Hello,

We run the robotics workshop of a group of university laboratories. We need a full-size two-legged humanoid robot as a body for experiments in walking and handling, about 60 a year between us. It works indoors, on dry floors.

Our control software expects 25 driven axes: six in each leg, five in each arm, one in the waist and two in the neck. The robot should stand between 1.4 and 1.8 m tall and pass an 800 mm doorway with its arms hanging. It is handled from an overhead gantry that takes 60 kg, battery and hand loads included, and it must hang from that safely.

It should carry 2 kg in each hand at arm's length; the fingers need not move. It must stand on one leg for minutes, hold a light crouch on both, and for moments bend one knee to 60° under its full weight or stand on its toes.

Our chargers and safety rules are for 48 V. We want 1.5 hours of work at an average of 500 W, and a battery that one person can change. Somebody beside the robot, or across the room, must be able to cut all its drives while the computer keeps running and saves the log.

We want no cosmetic shell, because students have to see and reach the mechanics. Knees, ankles and elbows take most of the knocks, so the electronics that drive them must come out without taking the limb apart.

This is a premium product: performance and access come before price. We will build it ourselves. We are a small precision machine shop with three fitters, and there is no money for moulds or dies.

Kind regards

## Design

**What one leg has to hold**

1. **Load cases.** I size everything at the full 60 kg, which is 589 N. The hip roll axes are 292 mm apart, so standing on one leg asks 589 × 0.146 = 86 N m of hip roll, for minutes. One knee bent to 60° lies 224 mm in front of the line from hip to ankle: 132 N m, for moments. A crouch of 40° on two legs takes 294 × 0.153 = 45 N m a knee. Standing on the toe's tip, 162 mm ahead of the ankle, takes 95 N m.

**Twenty-three drives from four modules**

2. **One family of round modules, each on or near its joint.** A special drive for every joint would spread 60 robots over too many parts. Two neck servos are bought; the other 23 drives come in four sizes:
   - Large, Ø124 × 75 mm: hip pitch, hip roll, knee (6).
   - Medium, Ø88 × 78 mm: waist, hip yaw, ankles (7).
   - Shoulder, Ø60 × 74 mm: shoulder pitch and roll (4).
   - Small, Ø52 × 69 mm: arm yaw, elbow, forearm roll (6).

3. **Planetary gears in the legs and waist, strain wave gears in the arms.** A foot that lands has to push the motor back. Rotor inertia is felt with the square of the ratio, so the same rotor at 100:1 would feel 21 times as heavy as at 22:1. Arms take no footfalls and need to be slim, though a knocked elbow yields less easily. A shoulder module holds 325 g of motor, gear and bearing; a medium one holds 873 g.

4. **Hip roll gets its own ratio.** The large module at 22:1 gives 55 N m rated and 180 peak. That covers the knee's 45 and 132, but not the hip roll's steady 86, which grows to 108 with 2 kg held out on the free side alone. At 36:1 the module would give 90, 18 too few. At 44:1 it gives 110 rated, at 345 instead of 690 °/s, and its rotor feels four times as heavy.

5. **Arms.** The load sits 490 mm from the shoulder: 2 × 9.81 × 0.49 = 9.6 N m. The arm, estimated at 3.4 kg, adds about 8. The shoulder is rated at 20. The elbow sees 5.7 N m from the load and is rated at 10; the 4.3 left must carry forearm and hand, whose weight is still to be added.

6. **Torque leaves through pins.** Each module's output has three drive pins beside its screws. In a large module 180 N m puts 180 / (3 × 0.019) = 3.2 kN on each Ø5 pin, 161 MPa in shear. A crossed roller bearing in each module takes the tipping load.

**An ankle 68 mm above the floor**

7. **Drives in the shin, with cranks and rods.** A medium drive on the ankle axis gives 98 N m at 29:1, against 95 needed. A large one has a radius of 62 mm and leaves 6 mm for foot and sole. So two medium drives sit 314 and 406 mm above the floor. Their 34 mm cranks pull on a fork 41 mm behind the ankle and 25 mm to each side. Both work together in pitch and against each other in roll: 70 N m rated and 220 peak in pitch, 42 and 135 in roll. The drives also swing with less inertia there.

8. **A cross with four plain bearings** joins shin and foot, so pitch and roll meet at one point. A rod may carry about 3.6 kN, an estimate to be tested.

**A skeleton that can be cut without moulds**

9. **Leg links milled from solid 7075.** Castings would need patterns, for 60 of each hand a year. The thigh is an open cone round the yaw drive; the shin is a figure of eight round the two ankle drives. Their windows have corner radii of 7 to 9 mm, so a 12 mm cutter can run round them.

10. **A box torso.** Two 8 mm side plates, a floor, a top and a chest plate surround the battery. The computer sits in front, so the battery slides out backward on four runners, after four screws and one plug.

**Power, stop and cables**

11. **Battery.** 48 V × 20 Ah = 960 Wh, or 1.92 h at 500 W. With cells of 4 Ah the pack would hold 16 Ah and last 1.54 h, 2 % more than asked, and fall short as it ages. Cells of 5 Ah fit the same case at about the same weight, and still give 16 Ah when worn to 80 %.

12. **Stop.** A button on the back and a radio receiver each act in two channels on a contactor that feeds only the drives. The computer is fed ahead of it.

13. **Cables** run mostly along the backs of the links, held before and after each limb joint that they cross, so that plugs do not flex. A leg has a fuse for each of its four branches, an arm one for both of its own.

14. **Driver boards under the caps.** Cap screws, one encoder screw and the plugs free a board; the motor's leads plug in from below.

**Making**

- Links, pelvis and brackets: milled, the arms' round pieces after turning; 7075 where loads are high, 6061 for foot, ankle rods, torso plates, neck yoke, head bracket and two of the three sleeves in each arm.
- Module housings, covers and flanges: turned in 7075, with the front cover's seats cut in one chucking. Caps: milled 6061.
- Rotor shafts, ankle pins and shafts: turned 42CrMo4.
- Guards, back cover, chest plate, handle: laser-cut 5052; only the guards are bent, once each.
- Chest cover, head shell, hands, pelvis covers: sintered PA12, which needs no mould.
- Bought: motors, reducers, bearings, encoders, rod ends, battery, computer, camera, contactor, converters.

**Assembly**

1. Build each module: the reducer's fixed ring, stator, rotor with rear cover, the rest of the reducer, output bearing, front cover, flange, board, cap.
2. Fit the hip pitch drives to the pelvis, then hip brackets and roll drives.
3. Fit knee and yaw drives to the thigh, add the yoke, then the finished shin and foot; hang the leg on the roll drive.
4. Set the waist drive on the pelvis and build the torso round it. Plug the harness into the power board before the chest plate goes on, then close the covers and slide in the battery.
5. Add arms from the shoulder outward, then neck and head.
6. Lay the harness as the links go on, then hang the robot up and zero its joints.

**Check against the brief**

- 25 axes: met.
- Height: met, 1,600 mm. Doorway: met, 643 mm over the hands.
- 60 kg all told: 50 kg estimated, 54 with both loads; to be weighed together with the spreader bar, which the gantry carries too.
- Gantry: two M8 eyes, 252 mm apart, rated at 140 kg each when pulled straight up. One hook alone would pull them askew, so each robot comes with a spreader bar and two 300 mm slings, rated like the eyes, which keep the bar clear of the head. The bar is milled from 6061, 300 × 40 × 15 mm, and stands on edge; it has holes 252 mm apart for the slings and one midway for the hook, and weighs 0.5 kg. The full 60 kg bends it with 589 × 0.252 / 4 = 37 N m, about 10 MPa. Eyes, slings and bar are to be load-tested together.
- 2 kg a hand: about 18 of 20 N m at the shoulder, with the arm's mass estimated; to be tested.
- One leg: 86 of 110 N m with the loads held evenly; to be tested. With 2 kg held out on the free side alone, 58 kg at 146 mm, 2 kg at 844 mm and the raised arm take 83 + 17 + 8 = 108 of 110 N m; to be tested too. The 2 N m to spare hang on the arm's estimated mass, so the arm must be weighed before the gears are ordered.
- Crouch: 45 of 55. Bent knee: 132 of 180 peak. Toes: 95 of 220 peak. Met by calculation; heating to be tested.
- 48 V: met. 1.5 h: 1.92 h by the battery's rating, and 1.54 h when worn to 80 %; to be tested. So is the pack's 100 A peak, which asks 25 A of each cell.
- Battery change by one person: met; 4.4 kg, four screws and one plug.
- Open mechanics: met in the limbs; chest, pelvis and head have covers, and the buyer has yet to say whether these may stay.
- Stop: missed when a contact welds, otherwise to be tested. There is one contactor. A welded contact blocks the next start, but does not stop the robot that time. A second contactor must go in series, one to each channel; its place is still to be found, as the space beside the first is taken. Each must be proved open by itself before a start, since the drives then lose power even with one welded.
- Boards at knees, ankles and elbows: met. Hip roll and shoulder roll open too, once the cables over their caps are unclipped; the other 11 modules lie inside the body or a limb and need more dismantling.
- Indoor use: met; the vents are open.
- No moulds or dies: met. Cost: not costed.
- 60 a year with three fitters: at 220 working days each, 11 fitter's days a robot. Whether machining and assembly fit into them is to be worked out part by part, then tested.

Trade-offs, and what they leave open:

- There are no brakes, so a stopped robot sinks and belongs on the gantry. Whenever its drives are live, slings from a wheeled frame must be ready to catch it: even without slack the jolt can reach 2 × 60 = 120 kg, and the gantry takes 60. A safe catch is missed until the jolt on eyes and frame is worked out, with the slack that a crouch needs.
- The ankle has its full ±25° of roll only from 25° toe up to 35° toe down.
- Beyond 16° inward the legs must stand apart or one before the other.
- At peak torque a hip branch draws 40 A through a 30 A fuse, for a second only; the fuse's time-current curve must be checked to show that it holds.
- The bonded sole covers the heel bracket's screws.

The model below still lacks the second contactor, the hand transmitter for the radio stop, the spreader bar with its two slings, and the wheeled frame with its own slings, and no robot leaves the shop without them.

design.py (build123d, millimetres) builds the pieces and their assembly, and ends with product, the parts list, where each made piece names the folder of its shop programs. Its other words: bodies: what moves as one, the first standing still; joins: how the copies of a body hold; joints: a tree, each at 0 in the pose drawn; loops: pins that close a linkage; couples: gears, screws, belts and cables; cables: drawn only; order: each copy with the way it comes from, and how far; show: about six seconds of the product at work; yearly: how many are made in a year; spec: the ratings, loads, sizes and flows of such a product; drives: what moves each axis; tools: tool points with their payload; balances: it walks, flies, swims or balances. Part 1 of 5:

FILE: design.py
"""A full-size bipedal humanoid with an open skeleton: 25 driven axes, 23 of them joint modules of four sizes."""

import math
from dataclasses import dataclass, replace
from functools import cache

from build123d import *


# ---------------------------------------------------------------- axes (the left side is +x, the front -y)

LEG_X = 146
ANKLE_Z, KNEE_Z, HIP_YAW_Z, HIP_ROLL_Z, HIP_PITCH_Z = 68, 531, 810, 909, 965
CALF_Z = (406, 314)  # the two ankle drives
WAIST_Z = 1060
SHOULDER_X, SHOULDER_Z, ARM_SPREAD = 208, 1342, 10
ELBOW_W = -200  # w runs up the arm from the shoulder
NECK_YAW_Z, NECK_PITCH_Z = 1439, 1476
HEAD_X, HEAD_Z = 8, 1547.5

# where each drive's output face lies along its axis
HIP_PITCH_FACE, HIP_ROLL_FACE, KNEE_FACE, CALF_FACE = 77, -41, -28, 28
SHOULDER_PITCH_FACE, SHOULDER_ROLL_FACE = 146, -36
ARM_YAW_FACE, ELBOW_FACE, WRIST_FACE, NECK_PITCH_FACE = -140, 24, -333.5, -15

# ---------------------------------------------------------------- fits and fasteners

PLAY, SLIP = 0.04, 0.2  # come off a pilot between turned faces, and off a module where it slides into a milled link
TIGHT, SNUG = 0.018, 0.008  # interference on the diameter: of a bearing in aluminium (N7), and of one on a steel shaft or with thin rings (k5)
SLIDE, REAM = 0.01, 0.02  # play of a ring that floats in its seat (H6); a dowel's hole is this much over its size where it slides, and under where it is pressed
BETWEEN = 0.1  # comes off a piece that goes between two walls
NIP = 0.15  # the gap that leaves a bearing's ring to take the pull of the screws
SQUEEZE = 0.3  # of a rubber seal or grommet, on the radius
GLUE = 0.05  # bond line, on the diameter
LEAD = 0.4  # lead-in chamfer
PITCH = {2: 0.4, 2.5: 0.45, 3: 0.5, 4: 0.7, 5: 0.8, 6: 1, 8: 1.25}
CLEARANCE = {2: 2.4, 2.5: 2.9, 3: 3.4, 4: 4.5, 5: 5.5, 6: 6.6}
HEAD = {2: 3.8, 2.5: 4.5, 3: 5.5, 4: 7, 5: 8.5, 6: 10}  # ISO 4762
COUNTERBORE = {2: 4.3, 2.5: 5.1, 3: 6.1, 4: 7.6, 5: 9.2, 6: 10.8}
KEY = {2: 1.5, 2.5: 2, 3: 2.5, 4: 3, 5: 4, 6: 5}
COUNTERSINK = 2.24  # ISO 10642: the head, in diameters
INSERT_HOLE, INSERT_LENGTH = 4, 4
BEARINGS = {"MR63": (3, 6, 2.5), "688": (8, 16, 5), "6800": (10, 19, 5), "6802": (15, 24, 5)}
CLIP_SCREW, CLIP_WALL, CLIP_WIDTH = {4: 3, 6: 3, 13: 4}, 1, 8
PLAIN_BEARING = (10, 19, 6, 9, 16)  # ISO 12240-1 GE10C: bore, outside, width of the outer and of the inner ring, ball


def circle_of(r, count, start=0.0, centre=(0, 0)):
    """Points spaced evenly on a circle."""
    return [polar(r, start + k * 360 / count, centre) for k in range(count)]


def polar(r, angle, centre=(0, 0)):
    return (centre[0] + r * math.cos(math.radians(angle)), centre[1] + r * math.sin(math.radians(angle)))


def four(u, v, centre=(0, 0)):
    """The corners of a centred rectangle."""
    return [(centre[0] + a * u, centre[1] + b * v) for a in (1, -1) for b in (1, -1)]


def both(*half):
    """Points or corners on the + side, followed by their mirror images in reverse."""
    return [*half, *((-p[0], *p[1:]) for p in reversed(half))]


# ---------------------------------------------------------------- joint modules


@dataclass(frozen=True)
class Driver:
    """One size of driver board, with its two harness sockets and the socket for its motor."""

    name: str
    d: float
    screw: float
    posts: tuple
    socket_at: float  # where the harness sockets begin
    socket_width: float
    socket_pins: tuple  # a power pin's hole; the places across of plus, minus and the bus
    plug: float  # how far a harness plug stands out of its socket
    leads: tuple  # the row of three phases and the thermistor: pitch, place, a phase's pin

    plug_width = property(lambda b: b.socket_width + 1)
    spigots = property(lambda b: b.posts[:: len(b.posts) // 2])  # the two posts that centre the board
    spigot_d = property(lambda b: b.screw + 1.3)
    lead_pads = property(lambda b: [(k * b.leads[0], b.leads[1]) for k in (-1, 0, 1, 1.8)])


@dataclass(frozen=True)
class Drive:
    """One size of joint module. Its z runs from the output face back to the cap."""

    name: str
    d: float
    nose: float  # diameter of the pilot round the output bearing; 0 if the front is flat
    seal: tuple  # where it begins, width
    face: float  # the mounting face
    ring_at: tuple  # the reducer's flange, between front cover and housing
    rear: float  # the housing's end
    cap_d: float
    roller: tuple  # crossed roller bearing: bore, outside, width
    ball: str  # both rotor bearings
    ball_at: float
    gear: tuple  # the carrier or flexspline: outside, end
    sun: tuple  # the input gear or wave generator: outside, bore, length
    dowel: tuple  # the four pins of the reducer's flange: size, first angle
    stator: tuple  # outside, bore, from, to
    end_turn: float  # how far the winding stands out of the stack at each end
    rotor: tuple  # the magnet ring: outside, bore, from, to
    hub: tuple
    rod: int  # length of the pin that takes the output's angle to the board
    rim: tuple  # cover screws: size, radius
    front_screws: tuple  # count, first angle, length
    rear_screws: tuple
    mount: tuple  # tapped holes in the mounting face: size, radius, count, first angle
    out: tuple  # output circle: screw, radius, carrier screw, pin
    reducer: str
    ratio: int
    rated: float
    peak: float
    speed: float
    grams: tuple  # stator, magnet ring, ring gear, carrier, input gear, roller bearing

    planetary = property(lambda v: v.ratio > 0)
    cover_end = property(lambda v: v.rear + REAR_COVER)
    board_at = property(lambda v: v.cover_end + BOARD_POSTS)
    length = property(lambda v: v.cover_end + CAP_HEIGHT)
    roller_at = property(lambda v: sum(v.seal) + 1)
    flange_end = property(lambda v: v.roller_at + v.roller[2])
    flange_d = property(lambda v: v.roller[0] + (4 if v.planetary else 3))
    seal_d = property(lambda v: v.flange_d + (8 if v.planetary else 6))
    input_at = property(lambda v: v.gear[1] - v.sun[2])
    shaft_at = property(lambda v: v.input_at if v.planetary else v.ball_at)
    rotor_disc_at = property(lambda v: v.board_at - ENCODER_REACH - ENCODER_DISC[1])
    output_disc_at = property(lambda v: v.board_at + PCB + ENCODER_REACH)
    rod_at = property(lambda v: v.output_disc_at + DISC_HUB[1] - v.rod)
    stack = property(lambda v: (v.stator[2] + v.end_turn, v.stator[3] - v.end_turn))
    ledge = property(lambda v: 2 if v.planetary else 1)  # how wide the housing bears on the stack
    rear_ball_at = property(lambda v: v.cover_end - BEARING_LIP - BEARINGS[v.ball][2])
    shaft_end = property(lambda v: v.rotor_disc_at - 0.2)
    carrier_grip = property(lambda v: 7 if v.planetary else 6)
    board = property(lambda v: LEG_BOARD if v.planetary else ARM_BOARD)
    front_holes = property(lambda v: circle_of(v.rim[1], *v.front_screws[:2]))
    rear_holes = property(lambda v: circle_of(v.rim[1], *v.rear_screws[:2]))
    carrier_holes = property(lambda v: circle_of(v.out[1], 3, 60))
    pins = property(lambda v: circle_of(v.out[1], 3))
    dowels = property(lambda v: circle_of(v.rim[1], 4, v.dowel[1]))
    front_seat = property(lambda v: v.face + v.rim[0] + 0.1)  # where the heads of the front screws bear
    carrier_seat = property(lambda v: v.flange_end + v.carrier_grip - CARRIER_SCREW)
    clip_at = property(lambda v: (v.cap_d + v.board.d + 1) / 4)  # in the middle of the cap's rim
    winding = property(lambda v: (v.stator[0] + v.stator[1]) / 4)  # the radius at which its leads leave the stator

    def mount_holes(self, centre=(0, 0)):
        return circle_of(*self.mount[1:], centre)

    def rear_mount_holes(self, centre=(0, 0)):
        count, start, _ = self.rear_screws
        return circle_of(self.rim[1], count, start + 180 / count, centre) if self.planetary else []

    def output_holes(self, centre=(0, 0), turn=0):
        return circle_of(self.out[1], 6, 30 + turn, centre)


COVER_DISH, WINDING_GAP = 4.3, 1  # the end turns keep this far from all metal
REAR_COVER, COVER_PILOT, RING_PILOT, CAP_HEIGHT, CAP_TOP, BOARD_POSTS, PCB = 5, 1.5, 1, 12, 1.5, 3, 1.6
CAP_GAP, BOARD_SPIGOT = 0.3, 1.2  # under the cap's rim, and up into the board: the cap bears on the board alone, be it 10 % thin
PIN_PROUD, DOWEL_PROUD, CARRIER_SCREW, ROD_D, ROD_HOLE, MAGNET_SEAT = 3, 4, 16, 3, 3.6, 8
ROD_BEARING, ROD_TAP = "MR63", 6.5
BEARING_LIP, BEARING_CLAMP = 1, 2  # the rotor's rear bearing is clamped between the two
WAVE_SPRING, WAVE_BITE = (0.25, 1.5, 2.3), 0.12  # thickness, fitted height, free height; how far it is drawn into each face that it presses
ENCODER_DISC, ENCODER_TRACK = (18, 1.2), 4.7  # a nonius disc of 16 and 15 pole pairs: diameter, thickness; the radius of the iC-MU that reads it
ENCODER_REACH = 1.4  # from the board to a disc: the chip's 0.9 and a gap of 0.5
DISC_HUB = (7, 2.5, 3.8)  # of the output's disc: diameter, depth of its bore, height
THERMAL_PAD, THERMAL_PADS = (20, 5), [(0, 13.5), (0, 26.5)]  # under the two rows of a leg driver's transistors
SOCKET_LENGTH, SOCKET_HEIGHT, SOCKET_PINS_AT, PLUG_HEIGHT, PLUG_NOSE = 12, 5.5, 2.6, 6, 6
ANGLED_PLUG = (11, 7.5, 8)  # on the hip roll drive: its length, and its boot's diameter and height
MOTOR_PLUG, MOTOR_SOCKET, SENSOR_PIN = (1, 5), 4, 0.4  # the plug: above and below the rear cover's face; the socket's height

LEG_BOARD = Driver("Leg", d=64, screw=2.5, posts=tuple(circle_of(27.5, 4, 45)), socket_at=25, socket_width=16, socket_pins=(2, -5.5, 0.5, 5.6), plug=6, leads=(7, 19, 1.8))
ARM_BOARD = Driver("Arm", d=44, screw=2, posts=tuple(circle_of(17.5, 2, 125)), socket_at=12.8, socket_width=14, socket_pins=(1.9, -4.5, 0.5, 4.6), plug=17, leads=(4.2, 13, 0.9))  # XT30(2+2)

LARGE = Drive("Large", d=124, nose=86, seal=(4, 3), face=16, ring_at=(24, 27), rear=58, cap_d=80, roller=(50, 80, 13), ball="6802", ball_at=44,
              gear=(68, 41), sun=(12.5, 8, 8), dowel=(5, 0), stator=(104, 75, 33, 56), end_turn=3.5, rotor=(74, 66, 36.5, 53.5), hub=(50, 53.5), rod=60, rim=(4, 57.5),
              front_screws=(12, 15, 16), rear_screws=(6, 0, 10), mount=(5, 50, 8, 22.5), out=(6, 19, 5, 5),
              reducer="Large", ratio=22, rated=55, peak=180, speed=690, grams=(470, 110, 315, 260, 5, 270))
MEDIUM = Drive("Medium", d=88, nose=70, seal=(2, 3), face=11, ring_at=(19, 22), rear=61, cap_d=74, roller=(40, 65, 10), ball="6800", ball_at=37,
               gear=(58, 33), sun=(11.6, 7, 5), dowel=(3, 11.25), stator=(70, 43, 36, 59), end_turn=3.5, rotor=(42, 34, 39.5, 55.5), hub=(47.5, 55.5), rod=65, rim=(3, 40.5),
               front_screws=(8, 22.5, 14), rear_screws=(8, 0, 8), mount=(4, 40, 8, 0), out=(5, 15, 4, 4),
               reducer="Medium", ratio=25, rated=27, peak=85, speed=570, grams=(290, 55, 170, 205, 3, 150))
# The arm modules are as long as cup gears of sizes 17 and 14 need
SHOULDER = Drive("Shoulder", d=60, nose=0, seal=(2, 2.5), face=2, ring_at=(33.5, 40), rear=57, cap_d=60, roller=(30, 46, 8), ball="688", ball_at=23,
                 gear=(42.5, 40), sun=(40.9, 10, 6.5), dowel=(3, 22.5), stator=(45, 27, 41, 55), end_turn=2, rotor=(26, 20, 42.5, 53), hub=(42.5, 53), rod=65, rim=(3, 26.5),
                 front_screws=(4, 0, 40), rear_screws=(4, 45, 8), mount=(3, 26.5, 4, 45), out=(4, 11.5, 3, 3),
                 reducer="Shoulder", ratio=-100, rated=20, peak=54, speed=230, grams=(85, 18, 92, 45, 35, 50))
SMALL = Drive("Small", d=52, nose=0, seal=(2, 2.5), face=2, ring_at=(31, 37), rear=52, cap_d=52, roller=(25, 41, 8), ball="688", ball_at=23,
              gear=(35.5, 37), sun=(33.9, 10, 6), dowel=(2.5, 22.5), stator=(38, 23, 38, 50), end_turn=2, rotor=(22, 16, 39.5, 48), hub=(39.5, 48), rod=60, rim=(2.5, 22.8),
              front_screws=(4, 0, 40), rear_screws=(4, 45, 8), mount=(3, 23, 4, 45), out=(3, 9.5, 2.5, 2.5),
              reducer="Small", ratio=-100, rated=10, peak=28, speed=290, grams=(55, 12, 70, 34, 25, 42))
DRIVES = (LARGE, MEDIUM, SHOULDER, SMALL)
# The same modules with slower gears: to stand on one leg, and for the ankles' long cranks
HIP_ROLL = replace(LARGE, reducer="Hip roll", ratio=44, rated=110, speed=345)
CALF = replace(MEDIUM, reducer="Ankle", ratio=29, rated=31, peak=98, speed=490)

SERVO_D, SERVO_LENGTH, SERVO_OUTPUT = 33, 42, (18, 4)  # the neck's bought servo
SERVO_CASE_HOLES, SERVO_OUTPUT_HOLES = circle_of(13.5, 4, 45), circle_of(6, 4, 45)

# ---------------------------------------------------------------- pelvis and hips

PELVIS_HALF, PELVIS_FLATS = 55, 70
PELVIS_WINDOW = (46, 53.5, 10)  # half width, half height, corner
PELVIS_RIB_Y, PELVIS_COVER_SCREWS = 52, [(0, 21), (0, -21)]
PELVIS_END_SCREWS = circle_of(68, 8, 22.5)
PELVIS_VENTS = [(8.2 * i, 8.2 * j) for i in range(-2, 3) for j in range(-2, 3) if i or abs(j) < 2] + [(s * x, k * z) for x, z in ((24.6, 12.3), (32.8, 11.3)) for s in (1, -1) for k in (-1, 0, 1)]
EAR_X, EAR_TOP, EAR_SCREWS = 43, 85, [(y, 76.5) for y in (-18, 0, 18)]
END_PLATE_X = (63, 66, 73, 78)  # its rim, its middle, the forward and the backward stop
PITCH_LUG, PITCH_STOP = (44, 53, 6), 115  # on the hip bracket: inner and outer radius, half width; how far it swings forward
WAIST_LUG, WAIST_STOP, GUIDE_THICK = (36, 42, 9), 65, 6  # the lug as on the hip; how far it swings to each side
PELVIS_CLIP, PELVIS_SKIN, PELVIS_SLOT = (50.5, -14), PELVIS_FLATS - 1.5, (-18, 18, -9, 16, 5)  # the slot passes the hip pitch drives' plugs
REST_POSTS, IMU_SCREWS = four(50, 18), four(40, 16)
HIP_WEB_X, HIP_WEB_Y, HIP_SADDLE = 80, (-30, 32), 65.5
HIP_SCREW_SEAT, PLUG_WAY = 82, (55.5, 10.5)
ROLL_STOP_Y, ROLL_STOP_SCREWS = -42, LARGE.mount_holes()[1:4]
ROLL_TOOTH, ROLL_STOPS = (29.5, 92.5, 132.5), (24, 50)  # inner radius and both flanks; how far the leg swings in and out
YAW_LUG, YAW_STOP = (31, 6), 50  # radius and half width; how far it swings to each side
YOKE_HALF, YOKE_BASE, YOKE_SEAT, YOKE_HOLE = 35.5, (-89, -74), -51, (-26, -29)
YOKE_ARM, YOKE_BEVEL = (-74, -43), 8  # deep enough for the hip pitch drive's peak torque
YOKE_POST_Z, YOKE_POST_Y, CLAMP_SCREWS = -78, -5, [(-7, 26), (7, 26)]
CLAMP_EYE, CLAMP_THICK = (58, 13.4, 5.5), 5  # how far back, bore, mouth
COLLAR_SCREWS, COLLAR_DOWELS = circle_of(54.5, 8, 22.5), circle_of(54.5, 2)
COLLAR_TOP, COLLAR_FLANGE = 19, 9

# ---------------------------------------------------------------- thigh, knee and shin (z from the knee axis)

THIGH_TOP = HIP_YAW_Z - MEDIUM.face - KNEE_Z
THIGH_CONE = [(60, THIGH_TOP), (60, 253), (50, 190), (41, 90)]  # radius, height
THIGH_FRONT = [(62, THIGH_TOP), (62, 256), (54, 205), (28, 72), (6, 58, 14), (6, -70), (-25, -70), (-25, 73, 30), (-52.5, 205), (-62, 256), (-62, THIGH_TOP)]
THIGH_SIDE = [(62, THIGH_TOP), (62, 246), (37, 190, 40), (24, 92, 40), (54.1, 37.9)]
THIGH_WINDOWS = [((48, 249, 7), (37, 193, 9)), ((36, 185, 7), (27, 138, 9)), ((25, 130, 7), (16, 80, 7))]
THIGH_SIDE_WINDOWS = [((19, 243, 7), (19, 196, 7)), ((24, 182, 7), (19, 141, 7)), ((17, 127, 7), (14, 88, 7))]
THIGH_BARS, THIGH_CLIPS = ((189, 36.5), (134, 28.4)), (12.5, 11)  # the flats for cable clips on their backs: height, depth; the clips' screws
KNEE_RING_X, KNEE_SADDLE, KNEE_STEP = -25, 66, 13
KNEE_STOP_ANGLE, KNEE_STOP_HALF = 153.5, 81.5  # the knee stops 5 past straight, and folded at 132
KNEE_STOP_SCREWS = [polar(55.5, a) for a in (-68, -22, 22, 68)]
KNEE_DISC_X, KNEE_LUG_SCREWS, KNEE_DOWELS = -36, both((12, -46)), both((17, -31))
SHIN_PLATE_X, SHIN_HALF = -46, 26
SHIN_DRIVES = [(0, z - KNEE_Z) for z in CALF_Z]
SHIN_ANKLE = ANKLE_Z - KNEE_Z
SHIN_SIDE = [(SHIN_HALF, -263, 20), (20.5, -300, 60), (18, -405, 30), (13, -432, 30), (13, SHIN_ANKLE)]
SHIN_WINDOWS = [((30, -267, 7), (20.5, -343, 7)), ((20, -350, 8), (9, -423, 7))]
SHIN_SIDE_WINDOWS = [((14, -274, 7), (11, -336, 7)), ((10.5, -357, 7), (9, -402, 7))]
FORK = (18, 27, 35)  # inside, outside, crown above the ankle
TIE_MOUNTS, SHIN_HOLES, SHIN_CLIP = [(-36, -83), (36, -175)], both((18, -263), (33, -263)), (-10, -63)

# ---------------------------------------------------------------- ankle and foot

CROSS = (16.5, 20.5)
BRACKET_Y, PIN_SEAT, PIN_SHANK, PIN_COLLAR, PIN_CAP = 24, 10, 12, 17, (18, 3)
CRANK, CRANK_DROOP, CRANK_THICK, CRANK_ARM, CRANK_BOSS = 34, 6, 8, 17, 18  # a thin hub lets the long rod pass close to the drives' bearings
CRANK_RAMP, CRANK_SEAT = 12, 5  # where the hub rises to the arm; where its screws bear
CRANK_FINGER, CRANK_STOP, CRANK_STOP_THICK = (44, 10), 65, 6  # length and half width; it stops this far above and below level, well short of dead centre
CRANK_PIN = (8, 30, 5, 10)  # ISO 8735 hardened dowel: diameter, length, its thread, and how deep
ROD_FOOT, ROD_FORK = (25, 41, 63), 42
FOOT_BALL, CRANK_BALL = (16, 11, 22, 7), (15.9, 6, 24, 9)  # ball, half its width, eye, its width; on the crank ISO 12240-4 series K, 8
FOOT_SHANK, CRANK_SHANK = (6, 36, 22), (8, 42, 26)  # bore and thread, length from the ball, where the rod begins
ROD_SIDE, ROD_THREAD = 12, 18  # wide enough for the M8 thread
NUTS = {6: (10, 3), 8: (13, 4)}
SOLE, FOOT_FLOOR, FOOT_TOP, TOE_TOP = 8, 11, 24, 15
FOOT_OUTLINE = [(24, -162, 3), (54, -134, 30), (61, -92, 60), (50, -44, 60), (53, -8, 40), (68, 28, 25), (52, 70, 40), (16, 88, 20)]
SOLE_OUTLINE = [(5, -150, 2), (5, -162), (28, -160, 2), (42, -146), (36, -140, 2), (43, -133, 2), (49, -138), (56, -118, 30), (57, -92, 30), (40, -55, 20),
                (40, -4, 10), (56, 20), (51, 24, 2), (55, 32, 2), (60, 30), (61, 40, 10), (50, 68, 40), (16, 85, 20)]
FOOT_POCKETS = [[(22, 17), (55, 17), (59, 30), (54, 44), (46, 50), (45, 62), (36, 68), (22, 76)], [(22, 11), (53, 11), (46, -8), (44, -33), (22, -33)],
                [(9, -46), (44, -46), (53, -95), (9, -95)], [(12, -101), (53, -101), (48, -131), (22, -154), (12, -154)]]
FOOT_BOSSES = both((37, 34), (34, -8), (34, -72), (32, -120))
TOE_PAD, RIM_HOLES = [(12, -126), (20, -126), (20, -111), (12, -111)], both((40, 12.5), (51, 13.5))
TOE_BRACKET_SCREWS, HEEL_BRACKET_SCREWS = four(12, 8, (0, -26)), four(11, 6.5, (0, 36))

# ---------------------------------------------------------------- torso (z from the floor)

TORSO_IN, TORSO_OUT, TORSO_Y = 69, 77, (-62, 66)
FLOOR_Z = WAIST_Z + MEDIUM.cover_end
FLOOR_THICK, RAIL_TOP, SIDE_BOTTOM, TOP_Z = 8, 1146, 1137, (1371, 1379)
FLOOR_SCREWS = [(y, 1141.5) for y in (-45, -10, 26)]
TOP_SCREWS = [(y, 1375) for y in (-52, 52)]
BATTERY = (55, -56, 1300)  # half width, front, top; its flange lies on the back of the torso
BATTERY_FLANGE, BATTERY_SCREWS, BATTERY_PLUG_AT, BATTERY_PLUG = 2, both((73, 1165), (73, 1280)), (20, 1282), (30, 14, 8, 16)  # the plug: width, height, in, out
RUNNER, RUNNER_Y, RUNNER_SCREWS = (84, 15, 0.6), -16, both((30, 9))  # length, height, play to each side of the battery
UPPER_RUNNER = BATTERY[2] + 1.2  # the headroom takes a case of +0.5, a printed runner's 0.3 and the float of its screws
CABLE_WAY = (56, 33, 61)  # down each side of the battery: from this x outward, front, back
MOUNT_SCREWS = both((29, -28.5), (30.5, 23))
CHEST_PLATE, CHEST_Y, BEVEL = 4, -105, (15, 18)
CHEST_PLATE_SCREWS = both((73, 1170), (73, 1285))
CHEST_SCREWS = both((73, 1354), (73, 1309), (63, 1130), (63, 1110))
CHEST_BODY, CHEST_YOKE = (53, 1112, 1345), (62, 1321, 1345)  # the flat front: half width, bottom, top
CHEST_VENTS = [(15.4 * (i - 2.5), 1192 + 20.5 * j) for i in range(6) for j in range(4)]
GUARD, GUARD_BEND = 1.5, 2
SIDE_GUARD_Z, SIDE_GUARD = 1227.5, (5, 71, 135, 24)  # begins, bends (both down the slope), length, flange
SIDE_GUARD_SCREWS = [(12, k * 47) for k in (-1, 0, 1)]
SIDE_GUARD_VENTS = [(s, k * 16.5) for s in (38.5, 60) for k in range(-3, 4)]
TOP_GUARD = (8, 57.5, 138, 12)
TOP_GUARD_SCREWS = [(15, k * 39) for k in (-1, 0, 1)]
TOP_GUARD_VENTS = [(s, k * 11.8) for s in (35, 43.5, 52) for k in range(-5, 6)]
COMPUTER, COMPUTER_Z = (96, 22, 140), 1240
COMPUTER_SCREWS = four(40, 55, (0, COMPUTER_Z))
FAN, FAN_Z = (60, 10), 1223
FAN_SCREWS = four(25, 25, (0, FAN_Z))
ADAPTER, ADAPTER_AT, ADAPTER_FOOT = (21, 24, 74), (-50, 1333.5), 4
ADAPTER_SCREWS, ADAPTER_SOCKETS = [(0, -24), (0, 24)], {"USB": -12.5, "bus": 6}  # from its middle
ADAPTER_WINDOW = (-55.5, -38, 1314, 1351, 5.2)  # in the torso's side: both plugs pass through it
USB_NOSE, USB_PLUG = (8.3, 2.5, 6.5), (12, 6.5, 16.5)  # USB Type-C: width, thickness, length of its nose and of its angled body
BUS_PLUG, BUS_SOCKET = (19.8, 4.5, 7), 4  # JST PH, 9 ways; how deep it goes in
RECEIVER, RECEIVER_Z = (70, 22, 40), 1138  # of the remote stop
RECEIVER_SCREWS = both((40, RECEIVER_Z))
CONVERTER, CONVERTER_X = (19, 60, 52), 58.5
CONVERTER_SCREWS = [(54, -20), (54, 20)]
POWER_BOARD, POWER_BOARD_Z, STANDOFF = (132, 58), 1336, 6
POWER_BOARD_SCREWS = four(61, 24)
POWER_PLUGS = {"hip pitch": (48, 22), "hip": (30, 22), "knee": (48, 12), "ankle": (30, 12), "arm": (49, -8), "shoulder pitch": (49, 2), "adapter": (61.5, 0), "converter": (45, -22),
               "waist": (12, 22), "motor rail": (-33, -2), "minus": (-19, -2), "coil": (-36, -12), "logic": (-27, -13.5), "computer": (-15, -13.5), "stop": (-1, -12), "remote stop": (15, -12),
               "inertial unit": (-27.5, -23), "light": (-14.5, -23), "neck": (28, -23), "brake resistor": (-8, 22)}  # across and down; the first eight on both sides
GUIDE_EYE, BATTERY_LEAD = (30, 62), (22, (20, 1320))  # hole and place, each with a bush
CONTACTOR_AT, FUSE_AT, STOP_BUTTON_Z, TORSO_CLIP = (-36, 20), (46, 8), 1343, (44, 1320)
RESISTOR, RESISTOR_Y = (50, 16), 46
RESISTOR_SCREWS = [(s * 19.85, RESISTOR_Y - s * 10.7) for s in (1, -1)]  # MIL-PRF-18546 RE75
PANEL_D, MAIN_SWITCH_AT, CHARGE_SOCKET_AT = 16, (-36, STOP_BUTTON_Z), (36, STOP_BUTTON_Z)
CONTACTOR, FUSE_HOLDER = (36, 30, 40, 21), (30, 56, 12, 34)  # width, length, height, and how far to each side its screws lie
MIDI_FUSE, MIDI_X, BLADE_X = (12, 41, 30), -5, 9  # ISO 8820-5 SF30: width, length, between its studs; where the two fuses lie in the holder
BACK_SCREWS = both((73, 1310), (73, 1360))
BACK_VENTS = [(-20 - 13 * i, 1318) for i in range(4)] + [(46, 1318), (59, 1318)]
GRIP, GRIP_SCREWS = (12, 20, 50), both((48, 1395))  # its oval, and how far it stands out
HANDLE_SCREWS, NECK_BASE_SCREWS = both((15, 1375), (45, 1375)), four(52, 34)
EYE_X, EYE_SEAT = 126, 46

# ---------------------------------------------------------------- arms (u outward, w up the arm), neck and head

MOUNT_END, SHOULDER_SCREW_SEAT = 70, -40
LINK_Y, LINK_BASE = -54, (-68, -64)  # deep enough for the shoulder's peak torque
ARM_STOP = 95  # of the arm's yaw and the forearm's roll, to each side
SLEEVE_D, SLEEVE_WALL, SLEEVE_RINGS = 56, 3, ((32.5, -71.3), (31, -136.5))  # the upper arm's two rings: radius, and where they are drilled
SLEEVE_SCREWS = [polar(29.6, a) for a in (40, 140, 220, 320)]
BRACKET_W, BRACKET_U, BRACKET_HALF, BRACKET_SCREWS = -149, (34, 41), 18, [(0, -163), (0, -183)]
ELBOW_D, ELBOW_SLEEVE_U, ELBOW_LUG_U, ELBOW_SEAT, BLADE_HALF = 58, (-5, 28), (-3, 4), 25, 13
BLADE_SCREWS = [(-7, -238), (7, -238)]
FOREARM_JOINT, FOREARM_SCREWS, FOREARM_CLIP = -292, circle_of(33, 4), (-20, 12)
FOREARM_LID = WRIST_FACE + SMALL.length + 3.5
TUBE_D, TUBE_BORE, TUBE_SEAT, TUBE_END, TUBE_OPEN = 34, 25, -343, -446, 6  # the open side needs this wall for the forearm drive's peak torque
TUBE_WINDOW, HAND_SOCKET = (-429, -346, 6.5), (29, 13)  # from, to, corner; diameter, depth
TUBE_COVER_SCREWS, COVER_TONGUE, HAND_SCREW_W, HAND_COLLAR = [(0, -356), (0, -415)], 10.6, -440, 42
PALM_W, PALM = -462, (47, 21, 56)
FINGER_Y, FINGER_WIDTH = (-21, -7, 7, 21), 13
TOOL_POINT = (0, 0, -490)
BARREL, CRADLE, CHEEK_X, YOKE_SCREW_SEAT = 19, 22.5, -33, -30
TONGUE_SCREWS = [(-2, 34), (18, 34)]
HEAD_SIZE, HEAD_Y, HEAD_WALL = (160, 105, 51), (-22, 24), 2.5
RING_WIDTH, RING_DEPTH, PANEL = 12, 6, 3
LIGHT_BOARD_Y, LIGHT_BOARD_SCREWS = -6.5, four(46, 27)
CAMERA_SCREWS, CAMERA_SOCKET = [(-15, 8), (15, 8)], (0, 8)
HEAD_SLOT, NECK_SLOT = (-16, 20, 10), (1398, 24, 11)  # the ways of the leads, which pass their plugs: height, length, width

# ---------------------------------------------------------------- sketches and features

WAY = {"X": Vector(1, 0, 0), "Y": Vector(0, 1, 0), "Z": Vector(0, 0, 1)}
ACROSS = {"X": Plane.YZ, "Y": Plane.XZ, "Z": Plane.XY}  # a sketch across X is in (y, z), across Y in (x, z)


def outline(*corners, r=0):
    """A polygon. A corner's third number is its radius; r rounds the others."""
    with BuildSketch() as sketch:
        Polygon(*[c[:2] for c in corners], align=None)
        for c in corners:
            if radius := c[2] if len(c) > 2 else r:
                fillet(sketch.vertices().sort_by_distance((*c[:2], 0))[0], radius)
    return sketch.sketch


def plate(u0, u1, v0, v1, r=0):
    return outline((u0, v0), (u1, v0), (u1, v1), (u0, v1), r=r)


def discs(d, *centres):
    with BuildSketch() as sketch:
        with Locations(*(centres or [(0, 0)])):
            Circle(d / 2)
    return sketch.sketch


def slot(a, b, width):
    with BuildSketch() as sketch:
        SlotCenterPoint(((a[0] + b[0]) / 2, (a[1] + b[1]) / 2), b, width)
    return sketch.sketch


def sector(inner, outer, start, end):
    middle = (start + end) / 2
    with BuildSketch() as sketch:
        with BuildLine():
            ThreePointArc(polar(outer, start), polar(outer, middle), polar(outer, end))
            Line(polar(outer, end), polar(inner, end))
            ThreePointArc(polar(inner, end), polar(inner, middle), polar(inner, start))
            Line(polar(inner, start), polar(outer, start))
        make_face()
    return sketch.sketch


def swept(half, heading, travel):
    """All that a finger of this half width passes over as it swings to both sides of its heading."""
    apex = polar(-half / math.sin(math.radians(travel)), heading)
    return outline(apex, *(polar(200, heading + k * travel / 2, apex) for k in range(-2, 3)))


def octagon(flats, r):
    return outline(*circle_of(flats / math.cos(math.radians(22.5)), 8, 22.5), r=r)


def blend(shape, r, *near):
    """Rounds the corners of a sketch that lie nearest to these points."""
    with BuildSketch() as sketch:
        add(shape)
        fillet([sketch.vertices().sort_by_distance((*p, 0))[0] for p in near], r)
    return sketch.sketch


def prism(sketch, axis, a, b, mode=Mode.ADD):
    """Extrudes a sketch along an axis from a to b."""
    extrude(Pos(WAY[axis] * min(a, b)) * (ACROSS[axis] * sketch), amount=abs(b - a), dir=WAY[axis], mode=mode)


def pocket(sketch, axis, a, b):
    prism(sketch, axis, a, b, Mode.SUBTRACT)


def trim(sketch, axis):
    """Keeps what lies within a sketch, seen along an axis."""
    prism(sketch, axis, -2000, 2000, Mode.INTERSECT)


def holes(d, points, axis, a, b):
    pocket(discs(d, *points), axis, a, b)


def spot(axis, point, level):
    """A sketch's point at a level along its axis."""
    return ACROSS[axis].from_local_coords((*point, 0)) + WAY[axis] * level


def turned(*corners, axis="Z", centres=((0, 0),), mode=Mode.ADD):
    """Revolves (radius, level) corners about an axis. A corner's third number chamfers it."""
    with BuildSketch() as section:
        Polygon(*[c[:2] for c in corners], align=None)
        for c in corners:
            if len(c) > 2:
                chamfer(section.vertices().sort_by_distance((*c[:2], 0))[0], c[2])
    for centre in centres:
        origin, out = spot(axis, centre, 0), ACROSS[axis].x_dir
        revolve(Plane(origin, x_dir=out, z_dir=out.cross(WAY[axis])) * section.sketch, Axis(origin, WAY[axis]), mode=mode)


def seat(d, axis, mouth, floor, centres=((0, 0),)):
    """A bore with a lead-in at its mouth."""
    inward = math.copysign(LEAD, floor - mouth)
    turned((0, mouth), (d / 2 + LEAD, mouth), (d / 2, mouth + inward), (d / 2, floor), (0, floor), axis=axis, centres=centres, mode=Mode.SUBTRACT)


def counterbored(m, points, axis, top, head, bottom):
    """Holes for cap screws whose heads bear at the level head."""
    holes(CLEARANCE[m], points, axis, head, bottom)
    holes(COUNTERBORE[m], points, axis, top, head)


def countersunk(m, points, axis, top, bottom):
    r, mouth = CLEARANCE[m] / 2, m * COUNTERSINK / 2
    turned((0, top), (mouth, top), (r, top + math.copysign(mouth - r, bottom - top)), (r, bottom), (0, bottom), axis=axis, centres=points, mode=Mode.SUBTRACT)


def rim_corners(shape, r):
    """The corners of a sketch that lie on a circle about its origin, but for the circle's own seam."""
    return [(p.X, p.Y) for p in shape.vertices() if abs(math.hypot(p.X, p.Y) - r) < 0.01 and abs(p.Y) > 0.1]


def notches(points, width):
    """Slots that run outward from each point of a bolt circle."""
    return [slot(p, (p[0] * 1.3, p[1] * 1.3), width) for p in points]


def pin_holes(v, axis, face, inward, centre=(0, 0), turn=0):
    """Reamed holes for the pins of a drive's output: six, so that the link goes on at any screw."""
    holes(v.out[3] + REAM, circle_of(v.out[1], 6, turn, centre), axis, face, face + inward)


def mirrored(piece):
    with BuildPart() as part:
        add(piece.mirror(Plane.YZ))
    return part.part


# ---------------------------------------------------------------- the joint modules


def bearing_seat(v):
    return (BEARINGS[v.ball][1] + SLIDE) / 2


def clamp_screws(ball):
    return circle_of(BEARINGS[ball][1] / 2 + 2, 3, 30)


def motor_pins(board):
    """The place and size of each: three phases, and the thermistor's two."""
    *phases, (x, y) = board.lead_pads
    return [(p, board.leads[2]) for p in phases] + [((x, y + s * 0.8), SENSOR_PIN) for s in (1, -1)]


def motor_slot(board, play=0, ears=0):
    (left, row), *_, (right, _) = board.lead_pads
    return plate(left - 2.2 + play - ears, right + 2.2 - play + ears, row - 2.3 + play, row + 4.5 - play, 2.2 - play)


def drive_housing(v):
    """The tube that holds the stator, whose stack stands on a ledge."""
    front, r, bore, m = v.ring_at[1], (v.d - SLIP) / 2, (v.stator[0] + GLUE) / 2, v.rim[0]
    pilot = front + 1.5 * v.ledge
    step = [(bore, pilot), (bore - v.ledge, pilot), (bore - v.ledge, v.stack[0]), (bore, v.stack[0])]
    front_end, rear_end = v.front_seat + v.front_screws[2] + 3.5 * PITCH[m], v.rear - 2.6 * m - 3.5 * PITCH[m]
    with BuildPart() as part:
        turned((r, v.rear, LEAD), (r, front, LEAD), (bore, front, 0.3), *step, (bore, v.rear, LEAD))
        holes(m, v.front_holes, "Z", front, front_end)
        holes(m, v.rear_holes + v.rear_mount_holes(), "Z", v.rear, rear_end)
        if v.planetary:  # lightened between the screws
            count, start, _ = v.front_screws
            holes(m + 2.5, circle_of((r + bore) / 2, count, start + 180 / count), "Z", front, rear_end - 2)
        if v is LARGE:
            holes(m + 2.5, circle_of((r + bore) / 2, count, start), "Z", v.rear, front_end + 2)
    return part.part


def drive_front_cover(v):
    """Carries the seal and the output bearing, and is the face that the module is mounted by. Four dowels take the reducer's torque."""
    r, bore, m, back = (v.d - SLIP) / 2, (v.roller[1] - SNUG) / 2, v.rim[0], v.ring_at[0] - NIP
    nose = [((v.nose - SLIP) / 2, v.face), ((v.nose - SLIP) / 2, v.seal[0], LEAD)] if v.nose else []
    with BuildPart() as part:
        turned((r, back, LEAD), (r, v.face, LEAD), *nose, (v.seal_d / 2, v.seal[0], 0.3), (v.seal_d / 2, v.roller_at - 1), (bore - 1.5, v.roller_at - 1),
               (bore - 1.5, v.roller_at), (bore, v.roller_at), (bore, back, 0.3))
        for notch in notches(v.front_holes, HEAD[m] + (1.6 if v.planetary else 0.6)):
            pocket(notch, "Z", v.face, v.front_seat)
        holes(CLEARANCE[m], v.front_holes, "Z", v.face, back)
        holes(v.mount[0], v.mount_holes(), "Z", v.face, min(back, v.face + 10))
        holes(v.dowel[0] + REAM, v.dowels, "Z", back, back - DOWEL_PROUD - 1.5)
    return part.part


def drive_rear_cover(v):
    """Carries the rotor's fixed bearing, which stands proud of its seat for the clamp, the motor's plug, and the driver board on posts."""
    r, pilot, inner, m = (v.d - SLIP) / 2, v.stator[0] / 2, v.rear - COVER_PILOT, v.rim[0]
    ball, board, face, lip = BEARINGS[v.ball][1], v.board, v.rear_ball_at + NIP, v.cover_end - BEARING_LIP
    with BuildPart() as part:
        turned((r, v.cover_end, LEAD), (r, v.rear, LEAD), (pilot, v.rear), (pilot, inner, LEAD), (pilot - v.ledge, inner), (pilot - v.ledge, face), (bearing_seat(v), face, 0.3),
               (bearing_seat(v), lip), (ball / 2 - 1.2, lip), (ball / 2 - 1.2, v.cover_end))
        prism(discs(2.6 * board.screw, *board.posts), "Z", v.cover_end, v.board_at)
        prism(discs(board.spigot_d - PLAY, *board.spigots), "Z", v.board_at, v.board_at + BOARD_SPIGOT)
        holes(board.screw, board.posts, "Z", v.board_at + BOARD_SPIGOT, v.rear)
        for notch in notches(v.rear_holes, 2.1 * m):
            pocket(notch, "Z", v.cover_end - 0.6 * m, v.cover_end)
        holes(CLEARANCE[m], v.rear_holes + v.rear_mount_holes(), "Z", v.rear, v.cover_end)
        countersunk(2, clamp_screws(v.ball), "Z", v.cover_end, face)
        pocket(motor_slot(board), "Z", inner, v.cover_end)
        if v.planetary:
            pocket(discs(2 * (pilot - v.ledge)) - discs(ball + 8), "Z", inner, inner + COVER_DISH)  # room for the leads over the winding
    return part.part


def bearing_clamp(ball):
    """Drawn against the outer ring of the rotor's rear bearing by three screws through the rear cover."""
    outside = BEARINGS[ball][1]
    with BuildPart() as part:
        prism(discs(outside + 8) - discs(outside - 2.4), "Z", 0, BEARING_CLAMP)
        holes(2, clamp_screws(ball), "Z", 0, BEARING_CLAMP)
    return part.part


def drive_cap(v):
    """Covers the driver board and clamps it on its posts."""
    d, screw, posts, way_out, rim = v.board.d, v.board.screw, v.board.posts, v.board.plug_width / 2 + 0.5, v.cover_end + CAP_GAP
    hollow = discs(d) - notches(posts, 3.2 * screw)
    with BuildPart() as part:
        turned((0, rim), ((v.cap_d - SLIP) / 2, rim), ((v.cap_d - SLIP) / 2, v.length, 0.6), (0, v.length))
        holes(d + 1, [(0, 0)], "Z", rim, v.board_at + PCB)
        pocket(blend(hollow, 2.2, *rim_corners(hollow, d / 2)), "Z", v.board_at + PCB, v.length - CAP_TOP)
        pocket(plate(-v.cap_d, v.cap_d, -way_out, way_out), "Z", rim, v.length - CAP_TOP)
        counterbored(screw, posts, "Z", v.length, v.length - screw - 0.1, v.board_at + PCB)
        if v is LARGE:  # the top ends at the sockets' mouths, so that an angled plug lifts out
            mouth = plate(v.board.socket_at + SOCKET_LENGTH, v.cap_d, -way_out, way_out, 2.2)
            pocket(mouth + mouth.rotate(Axis.Z, 180), "Z", rim, v.length)
        if v in (LARGE, SHOULDER):  # for a cable clip
            holes(3, circle_of(v.clip_at, 2, 90), "Z", v.length, rim)
    return part.part


def drive_flange(v):
    """The output: it clamps the roller bearing's inner ring against the reducer, whose pins pass through it."""
    (m, _, inner, pin), plug, end = v.out, (v.roller[0] + SNUG) / 2, v.flange_end - NIP
    with BuildPart() as part:
        turned((0, 0), (v.flange_d / 2, 0, LEAD), (v.flange_d / 2, v.roller_at), (plug, v.roller_at), (plug, end, LEAD), (0, end))
        holes(m, v.output_holes(), "Z", 0, 2.3 * m + 3.5 * PITCH[m])
        holes(pin + REAM, v.pins, "Z", 0, end)
        counterbored(inner, v.carrier_holes, "Z", 0, v.carrier_seat, end)
        seat(ROD_D - REAM, "Z", end, v.rod_at)
    return part.part


def shaft_flat(v):
    """How far from the axis the flat lies that drives the input gear."""
    return v.sun[1] / 2 - 0.6


def drive_shaft(v):
    """The hollow rotor shaft, with the hub for the magnet ring and, in its end, the seat of the encoder pin's bearing. Before a wave generator it reaches on to a bearing inside the cup."""
    bore, _, width = BEARINGS[v.ball]
    _, small, small_width = BEARINGS[ROD_BEARING]
    r, shoulder, hub, rear, floor = (bore + SNUG) / 2, bore / 2 + 1.2, (v.rotor[1] - GLUE) / 2, v.rear_ball_at, v.shaft_end - small_width
    end, tip, hole, behind, (a, b) = v.sun[1] / 2, (MAGNET_SEAT + SNUG) / 2, ROD_HOLE / 2, v.ball_at + width, v.hub
    if v.planetary:
        front = [(end, v.input_at, 0.3), (end, v.gear[1]), (r, v.gear[1], 0.3), (r, behind), (shoulder, behind), (shoulder, a),
                 (hub, a, LEAD), (hub, b), (hub + 1, b), (hub + 1, b + 0.8), (shoulder, b + 0.8), (shoulder, rear), (r, rear), (r, rear + width, 0.3), (tip, rear + width)]
    else:
        front = [(r, v.ball_at, 0.3), (r, behind), (end, behind, 0.3), (end, v.gear[1]), (end + 1, v.gear[1]), (end + 1, a - 0.8),
                 (hub + 1, a - 0.8), (hub + 1, a), (hub, a), (hub, b, LEAD), (shoulder, b), (shoulder, rear), (r, rear)]
    with BuildPart() as part:
        turned((hole, v.shaft_at), *front, (tip, v.shaft_end, 0.3), (hole, v.shaft_end))
        holes(small - SLIDE, [(0, 0)], "Z", v.shaft_end, floor)
        holes(small - 1.2, [(0, 0)], "Z", floor, floor - 0.5)
        pocket(plate(-2 * end, 2 * end, shaft_flat(v), 2 * end), "Z", v.shaft_at, v.gear[1])
        if v.planetary:
            holes(*((17, circle_of(21, 6)) if v is LARGE else (7, circle_of(11.5, 8))), "Z", a, b + 0.8)
    return part.part


def socket_pins(board):
    """The power pins of both sockets: plus, minus, plus, minus."""
    return [(s * (board.socket_at + SOCKET_PINS_AT), s * y) for s in (1, -1) for y in board.socket_pins[1:3]]


def drive_board(board):
    with BuildPart() as part:
        prism(discs(board.d) - discs(ROD_HOLE), "Z", 0, PCB)
        holes(board.screw + 0.2, board.posts, "Z", 0, PCB)
        holes(board.spigot_d, board.spigots, "Z", 0, PCB)
        holes(board.socket_pins[0], socket_pins(board), "Z", 0, PCB)
        for place, pin in motor_pins(board):
            holes(pin + 0.2, [place], "Z", 0, PCB)
    return part.part


def motor_plug(board):
    """Lies on its ears in the rear cover's slot, z = 0 on the cover's face. It ends the stator's leads; its pins pass through the board."""
    above, below = MOTOR_PLUG
    tip = BOARD_POSTS + PCB + MOTOR_SOCKET - 0.5
    with BuildPart() as part:
        prism(motor_slot(board, GLUE), "Z", -below, 0)
        prism(motor_slot(board, GLUE, 0.6), "Z", 0, above)
        for place, pin in motor_pins(board):
            turned((0, above), (pin / 2, above), (pin / 2, tip, pin / 4), (0, tip), centres=[place])
    return part.part


def motor_socket(board):
    """Stands on the board, and is entered from below."""
    (left, row), *_, (right, _) = board.lead_pads
    half = board.leads[2] / 2 + 0.9
    with BuildPart() as part:
        prism(plate(left - half, right + 1, row - half, row + half), "Z", 0, MOTOR_SOCKET)
        for place, pin in motor_pins(board):
            holes(pin, [place], "Z", 0, MOTOR_SOCKET)
    return part.part


def bush(outside, bore, a, b):
    with BuildPart() as part:
        turned((bore / 2, a), (outside / 2, a), (outside / 2, b), (bore / 2, b))
    return part.part


def drive_stator(v):
    """The laminated stack between its two end windings, which are set in from its rim and its bore."""
    (outside, bore, a, b), (front, back) = v.stator, v.stack
    outer, inner = outside / 2 - v.ledge - WINDING_GAP, bore / 2 + 1.5
    with BuildPart() as part:
        turned((outer, a, 0.8), (outer, front), (outside / 2, front), (outside / 2, back), (outer, back), (outer, b, 0.8),
               (inner, b, 0.8), (inner, back), (bore / 2, back), (bore / 2, front), (inner, front), (inner, a, 0.8))
    return part.part


def spring_seat(v):
    """From its mouth inward: the seat of the rotor's front bearing, with room for a wave spring."""
    _, ball, width = BEARINGS[v.ball]
    floor = v.ball_at - WAVE_SPRING[1]
    return [(ball / 2 + 2.5, v.ball_at + width), (bearing_seat(v), v.ball_at + width, LEAD), (bearing_seat(v), floor), (ball / 2 - 1.2, floor)]


def reducer_ring(v):
    """The fixed part of the reducer, with four dowels: a ring gear with its back wall, or a circular spline. Its spigot clamps the output bearing."""
    spigot, (front, back), pilot = v.roller[1] / 2 - PLAY / 2, v.ring_at, v.stator[0] / 2
    inside, end = v.gear[0] / 2 + 0.2, v.gear[1]
    hub, *_, (way, _) = rear_seat = spring_seat(v)
    if v.name == "Large":
        rest = [(pilot, back + 2), (inside + 3, back + 2), (inside + 3, 35), (29, 35), (29, end + 3), (hub[0], end + 3), *rear_seat, (way, end + 0.5), (25, end + 0.5), (25, 32.5), (inside, 32.5)]
    elif v.planetary:
        rest = [(pilot, back + 2), (inside + 3, back + 2), (inside + 3, end + 2), (hub[0], end + 2), *rear_seat, (way, end + 0.5), (inside, end + 0.5)]
    else:
        rest = [(pilot, back + RING_PILOT), (inside, back + RING_PILOT)]
    with BuildPart() as part:
        turned((inside, v.flange_end + 2), (spigot - 1.3, v.flange_end + 1), (spigot - 1.3, v.flange_end), (spigot, v.flange_end), (spigot, front), ((v.d - SLIP) / 2, front, 0.3),
               ((v.d - SLIP) / 2, back, 0.3), (pilot, back), *rest)
        turned((0, front - DOWEL_PROUD), (v.dowel[0] / 2, front - DOWEL_PROUD, 0.3), (v.dowel[0] / 2, front), (0, front), centres=v.dowels)
        holes(CLEARANCE[v.rim[0]], v.front_holes, "Z", front, back)
    return part.part

def reducer_output(v):
    """The planet carriers with their planets, or the flexspline's cup on a hub for the rotor's front bearing, with three drive pins."""
    boss, r, end, a, hollow = v.roller[0] / 2 + 1.4, v.gear[0] / 2, v.gear[1], v.flange_end, v.sun[0] / 2 + 0.2
    if v.planetary:
        body = [*([(r, 32), (24.5, 32), (24.5, end)] if v.name == "Large" else [(r, end)]), (hollow, end), (hollow, v.input_at - 0.5)]
    else:
        hub, *_, (way, floor) = front_seat = spring_seat(v)
        body = [(r, end), (r - 0.6, end), (r - 0.6, a + 3.3), (boss, a + 3.3), (boss, floor - 0.3), (hub[0], floor - 0.3), *front_seat, (way, floor - 0.5)]
    with BuildPart() as part:
        turned((2, a), (boss, a), (boss, a + 2.5), (r, a + 2.5), *body, (2, body[-1][1]))
        turned((0, -PIN_PROUD), (v.out[3] / 2, -PIN_PROUD, 0.3), (v.out[3] / 2, a), (0, a), centres=v.pins)
        holes(v.out[2], v.carrier_holes, "Z", a, a + v.carrier_grip + 1)
    return part.part


def reducer_input(v):
    """The sun gear, or the wave generator with its bearing."""
    outside, d, _ = v.sun
    with BuildPart() as part:
        prism(discs(outside), "Z", v.input_at, v.gear[1])
        pocket(discs(d + GLUE) - plate(-d, d, shaft_flat(v) + GLUE / 2, d), "Z", v.input_at, v.gear[1])
    return part.part


def drive_seal(v):
    """Drawn free: its lip presses on the output flange, its rim into the cover."""
    r, rim, a, b = v.flange_d / 2, v.seal_d / 2 + SQUEEZE / 2, v.seal[0], sum(v.seal)
    with BuildPart() as part:
        turned((r + 0.8, a), (rim, a), (rim, b), (r + 0.8, b), (r - SQUEEZE, b - 0.8), (r - SQUEEZE, b - 1.3))
    return part.part


def wave_spring(number):
    """Presses on a bearing's outer ring."""
    r, thick, height = BEARINGS[number][1] / 2 - 0.2, WAVE_SPRING[0], WAVE_SPRING[1] + 2 * WAVE_BITE
    with BuildPart() as part:
        prism(discs(2 * r) - discs(2 * r - 2), "Z", 0, height)
        for k in range(6):
            pocket(sector(r - 2, r + 1, 60 * k + 1, 60 * k + 59), "Z", *((thick, height) if k % 2 else (0, height - thick)))
    return part.part


def make_rotor_encoder_magnet():
    """Its hub is bonded over the rotor shaft's end, up against the rear bearing or its journal; its poles face the underside of the board."""
    (d, thick), hub, bore = ENCODER_DISC, SMALL.rotor_disc_at - SMALL.cover_end + BEARING_LIP, (MAGNET_SEAT + GLUE) / 2
    with BuildPart() as part:
        turned((ROD_HOLE / 2, 0), (bore, 0), (bore, -hub), (5.2, -hub), (5.2, 0), (d / 2, 0), (d / 2, thick), (ROD_HOLE / 2, thick))
    return part.part


def make_output_encoder_magnet():
    """Its poles face the top of the board. Its hub stops on the encoder pin's end and is screwed there, so the board can be taken off."""
    (d, thick), (hub, deep, height), bore = ENCODER_DISC, DISC_HUB, (ROD_D + SLIDE) / 2
    with BuildPart() as part:
        turned((bore, 0, 0.2), (d / 2, 0), (d / 2, thick), (hub / 2, thick), (hub / 2, height), (0, height), (0, deep), (bore, deep))
        countersunk(2, [(0, 0)], "Z", height, deep)
    return part.part


def encoder_pin(length):
    with BuildPart() as part:
        turned((0, 0), (ROD_D / 2, 0, 0.3), (ROD_D / 2, length, 0.1), (0, length))
        holes(2, [(0, 0)], "Z", length, length - ROD_TAP)
    return part.part


def make_thermal_pad():
    length, width = THERMAL_PAD
    with BuildPart() as part:
        prism(plate(-length / 2, length / 2, -width / 2, width / 2), "Z", 0, BOARD_POSTS + SQUEEZE)
    return part.part


def dowel(d, length):
    with BuildPart() as part:
        turned((0, 0), (d / 2, 0, d / 10), (d / 2, length, d / 10), (0, length))
    return part.part


def roller_ring(v, outer):
    bore, outside, _ = v.roller
    middle = (bore + outside) / 2
    return bush(outside, middle + 0.2, v.roller_at, v.flange_end) if outer else bush(middle - 0.2, bore, v.roller_at, v.flange_end)


def ball_ring(number, outer):
    bore, outside, width = BEARINGS[number]
    back, play = (outside / 2, 0.05) if outer else (bore / 2, 0)
    race, half = bore / 2 + 0.16 * (outside - bore) + play, 0.6 - play
    groove = race - 0.06 * (outside - bore)
    with BuildPart() as part:
        turned((back, 0), (race, 0), (race, width / 2 - half), (groove, width / 2 - half), (groove, width / 2 + half), (race, width / 2 + half), (race, width), (back, width))
    return part.part


def make_ankle_bearing_outer_ring():
    _, outside, width, _, ball = PLAIN_BEARING
    with BuildPart() as part:
        prism(discs(outside), "Z", -width / 2, width / 2)
        Sphere(ball / 2 + 0.01, mode=Mode.SUBTRACT)
    return part.part


def make_ankle_bearing_inner_ring():
    bore, _, _, width, ball = PLAIN_BEARING
    with BuildPart() as part:
        Sphere(ball / 2)
        prism(discs(2 * ball) - discs(bore), "Z", -width / 2, width / 2, Mode.INTERSECT)
    return part.part


def make_large_housing():
    return drive_housing(LARGE)


def make_large_front_cover():
    return drive_front_cover(LARGE)


def make_large_rear_cover():
    return drive_rear_cover(LARGE)


def make_large_cap():
    return drive_cap(LARGE)


def make_large_output_flange():
    return drive_flange(LARGE)


def make_large_rotor_shaft():
    return drive_shaft(LARGE)


def make_medium_housing():
    return drive_housing(MEDIUM)


def make_medium_front_cover():
    return drive_front_cover(MEDIUM)


def make_medium_rear_cover():
    return drive_rear_cover(MEDIUM)


def make_medium_cap():
    return drive_cap(MEDIUM)


def make_medium_output_flange():
    return drive_flange(MEDIUM)


def make_medium_rotor_shaft():
    return drive_shaft(MEDIUM)


def make_shoulder_housing():
    return drive_housing(SHOULDER)


def make_shoulder_front_cover():
    return drive_front_cover(SHOULDER)


def make_shoulder_rear_cover():
    return drive_rear_cover(SHOULDER)


def make_shoulder_cap():
    return drive_cap(SHOULDER)


def make_shoulder_output_flange():
    return drive_flange(SHOULDER)


def make_shoulder_rotor_shaft():
    return drive_shaft(SHOULDER)


def make_small_housing():
    return drive_housing(SMALL)


def make_small_front_cover():
    return drive_front_cover(SMALL)


def make_small_rear_cover():
    return drive_rear_cover(SMALL)


def make_small_cap():
    return drive_cap(SMALL)


def make_small_output_flange():
    return drive_flange(SMALL)


def make_small_rotor_shaft():
    return drive_shaft(SMALL)


def make_leg_driver_board():
    return drive_board(LEG_BOARD)


def make_arm_driver_board():
    return drive_board(ARM_BOARD)


def make_bearing_clamp_688():
    return bearing_clamp("688")


def make_bearing_clamp_6800():
    return bearing_clamp("6800")


def make_bearing_clamp_6802():
    return bearing_clamp("6802")


def drive_socket(board):
    """Two power and two bus contacts; the shape of its mouth is its key."""
    with BuildPart() as part:
        prism(plate(0, SOCKET_LENGTH, -board.socket_width / 2, board.socket_width / 2), "Z", 0, SOCKET_HEIGHT)
        pocket(plug_section(board), "X", SOCKET_LENGTH - PLUG_NOSE, SOCKET_LENGTH)
    return part.part


def plug_section(board):
    half = board.socket_width / 2 - 1
    return outline(*both((half, 1), (half, 3.3), (half - 1.2, 4.5)))


def drive_plug(board, length):
    half, low, high = board.plug_width / 2, (SOCKET_HEIGHT - PLUG_HEIGHT) / 2, (SOCKET_HEIGHT + PLUG_HEIGHT) / 2
    with BuildPart() as part:
        prism(plug_section(board), "X", SOCKET_LENGTH - PLUG_NOSE, SOCKET_LENGTH)
        prism(plate(-half, half, low, high, 0.8), "X", SOCKET_LENGTH, SOCKET_LENGTH + length)
        if board is ARM_BOARD:  # two grooves to grip it by, along each flat
            for y, z in four(2.2, PLUG_HEIGHT / 2, (0, SOCKET_HEIGHT / 2)):
                holes(1.6, [(y, z)], "X", SOCKET_LENGTH + 5, SOCKET_LENGTH + length)
    return part.part


def boot_at():
    """Where the cable leaves an angled plug: along it, and above the board."""
    length, d, height = ANGLED_PLUG
    return SOCKET_LENGTH + length - d / 2, (SOCKET_HEIGHT + PLUG_HEIGHT) / 2 + height


def make_hip_roll_plug():
    """A leg plug whose cable leaves at a right angle, past the rim of the cap."""
    along, top = boot_at()
    with BuildPart() as part:
        add(drive_plug(LEG_BOARD, ANGLED_PLUG[0]))
        turned((0, SOCKET_HEIGHT), (ANGLED_PLUG[1] / 2, SOCKET_HEIGHT), (ANGLED_PLUG[1] / 2, top, 0.5), (0, top), centres=[(along, 0)])
    return part.part


def make_neck_servo():
    with BuildPart() as part:
        turned((0, 10), (SERVO_OUTPUT[0] / 2 + 0.05, 10), (SERVO_OUTPUT[0] / 2 + 0.05, SERVO_OUTPUT[1]), (SERVO_D / 2, SERVO_OUTPUT[1], LEAD), (SERVO_D / 2, SERVO_LENGTH, 1), (0, SERVO_LENGTH))
        holes(2.5, SERVO_CASE_HOLES, "Z", SERVO_OUTPUT[1], SERVO_OUTPUT[1] + 7)
    return part.part


def make_neck_servo_output():
    with BuildPart() as part:
        prism(discs(SERVO_OUTPUT[0]), "Z", 0, 10)
        holes(3, SERVO_OUTPUT_HOLES, "Z", 0, 8)
    return part.part


# ---------------------------------------------------------------- standard parts


def hexagon(flats):
    return outline(*circle_of(flats / math.sqrt(3), 6))


def screw(name):
    """A socket screw by its name, such as "Cap screw M4x12"."""
    m, length = map(float, name.rpartition("M")[2].split("x"))
    shank = [(0, -length), (m / 2, -length, 0.12 * m)]
    with BuildPart() as part:
        if name.startswith("Cap"):
            top, key = m, KEY[m]
            turned(*shank, (m / 2, 0), (HEAD[m] / 2, 0), (HEAD[m] / 2, top, 0.08 * m), (0, top))
        elif name.startswith("Button"):
            top, key = 0.55 * m, 0.65 * m
            turned(*shank, (m / 2, 0), (0.88 * m, 0), (0.88 * m, 0.1 * m), (0.7 * m, 0.36 * m), (0.42 * m, top), (0, top))
        else:
            top, key = 0, 0.65 * m
            turned(*shank, (m / 2, (m - m * COUNTERSINK) / 2), (m * COUNTERSINK / 2, 0), (0, 0))
        pocket(hexagon(key), "Z", top - 0.45 * m, top)
    return part.part


def lock_nut(m):
    flats, height = NUTS[m]
    with BuildPart() as part:
        prism(hexagon(flats) - discs(m), "Z", 0, height)
    return part.part


def make_crank_pin():
    d, length, m, deep = CRANK_PIN
    with BuildPart() as part:
        add(dowel(d, length))
        holes(m, [(0, 0)], "Z", length, length - deep)
    return part.part


def make_heel_shaft():
    with BuildPart() as part:
        turned((0, 0), (FOOT_SHANK[0] / 2, 0, LEAD), (FOOT_SHANK[0] / 2, 2 * ROD_FORK, LEAD), (0, 2 * ROD_FORK))
        holes(4, [(0, 0)], "Z", 0, 7)
        holes(4, [(0, 0)], "Z", 2 * ROD_FORK, 2 * ROD_FORK - 7)
    return part.part
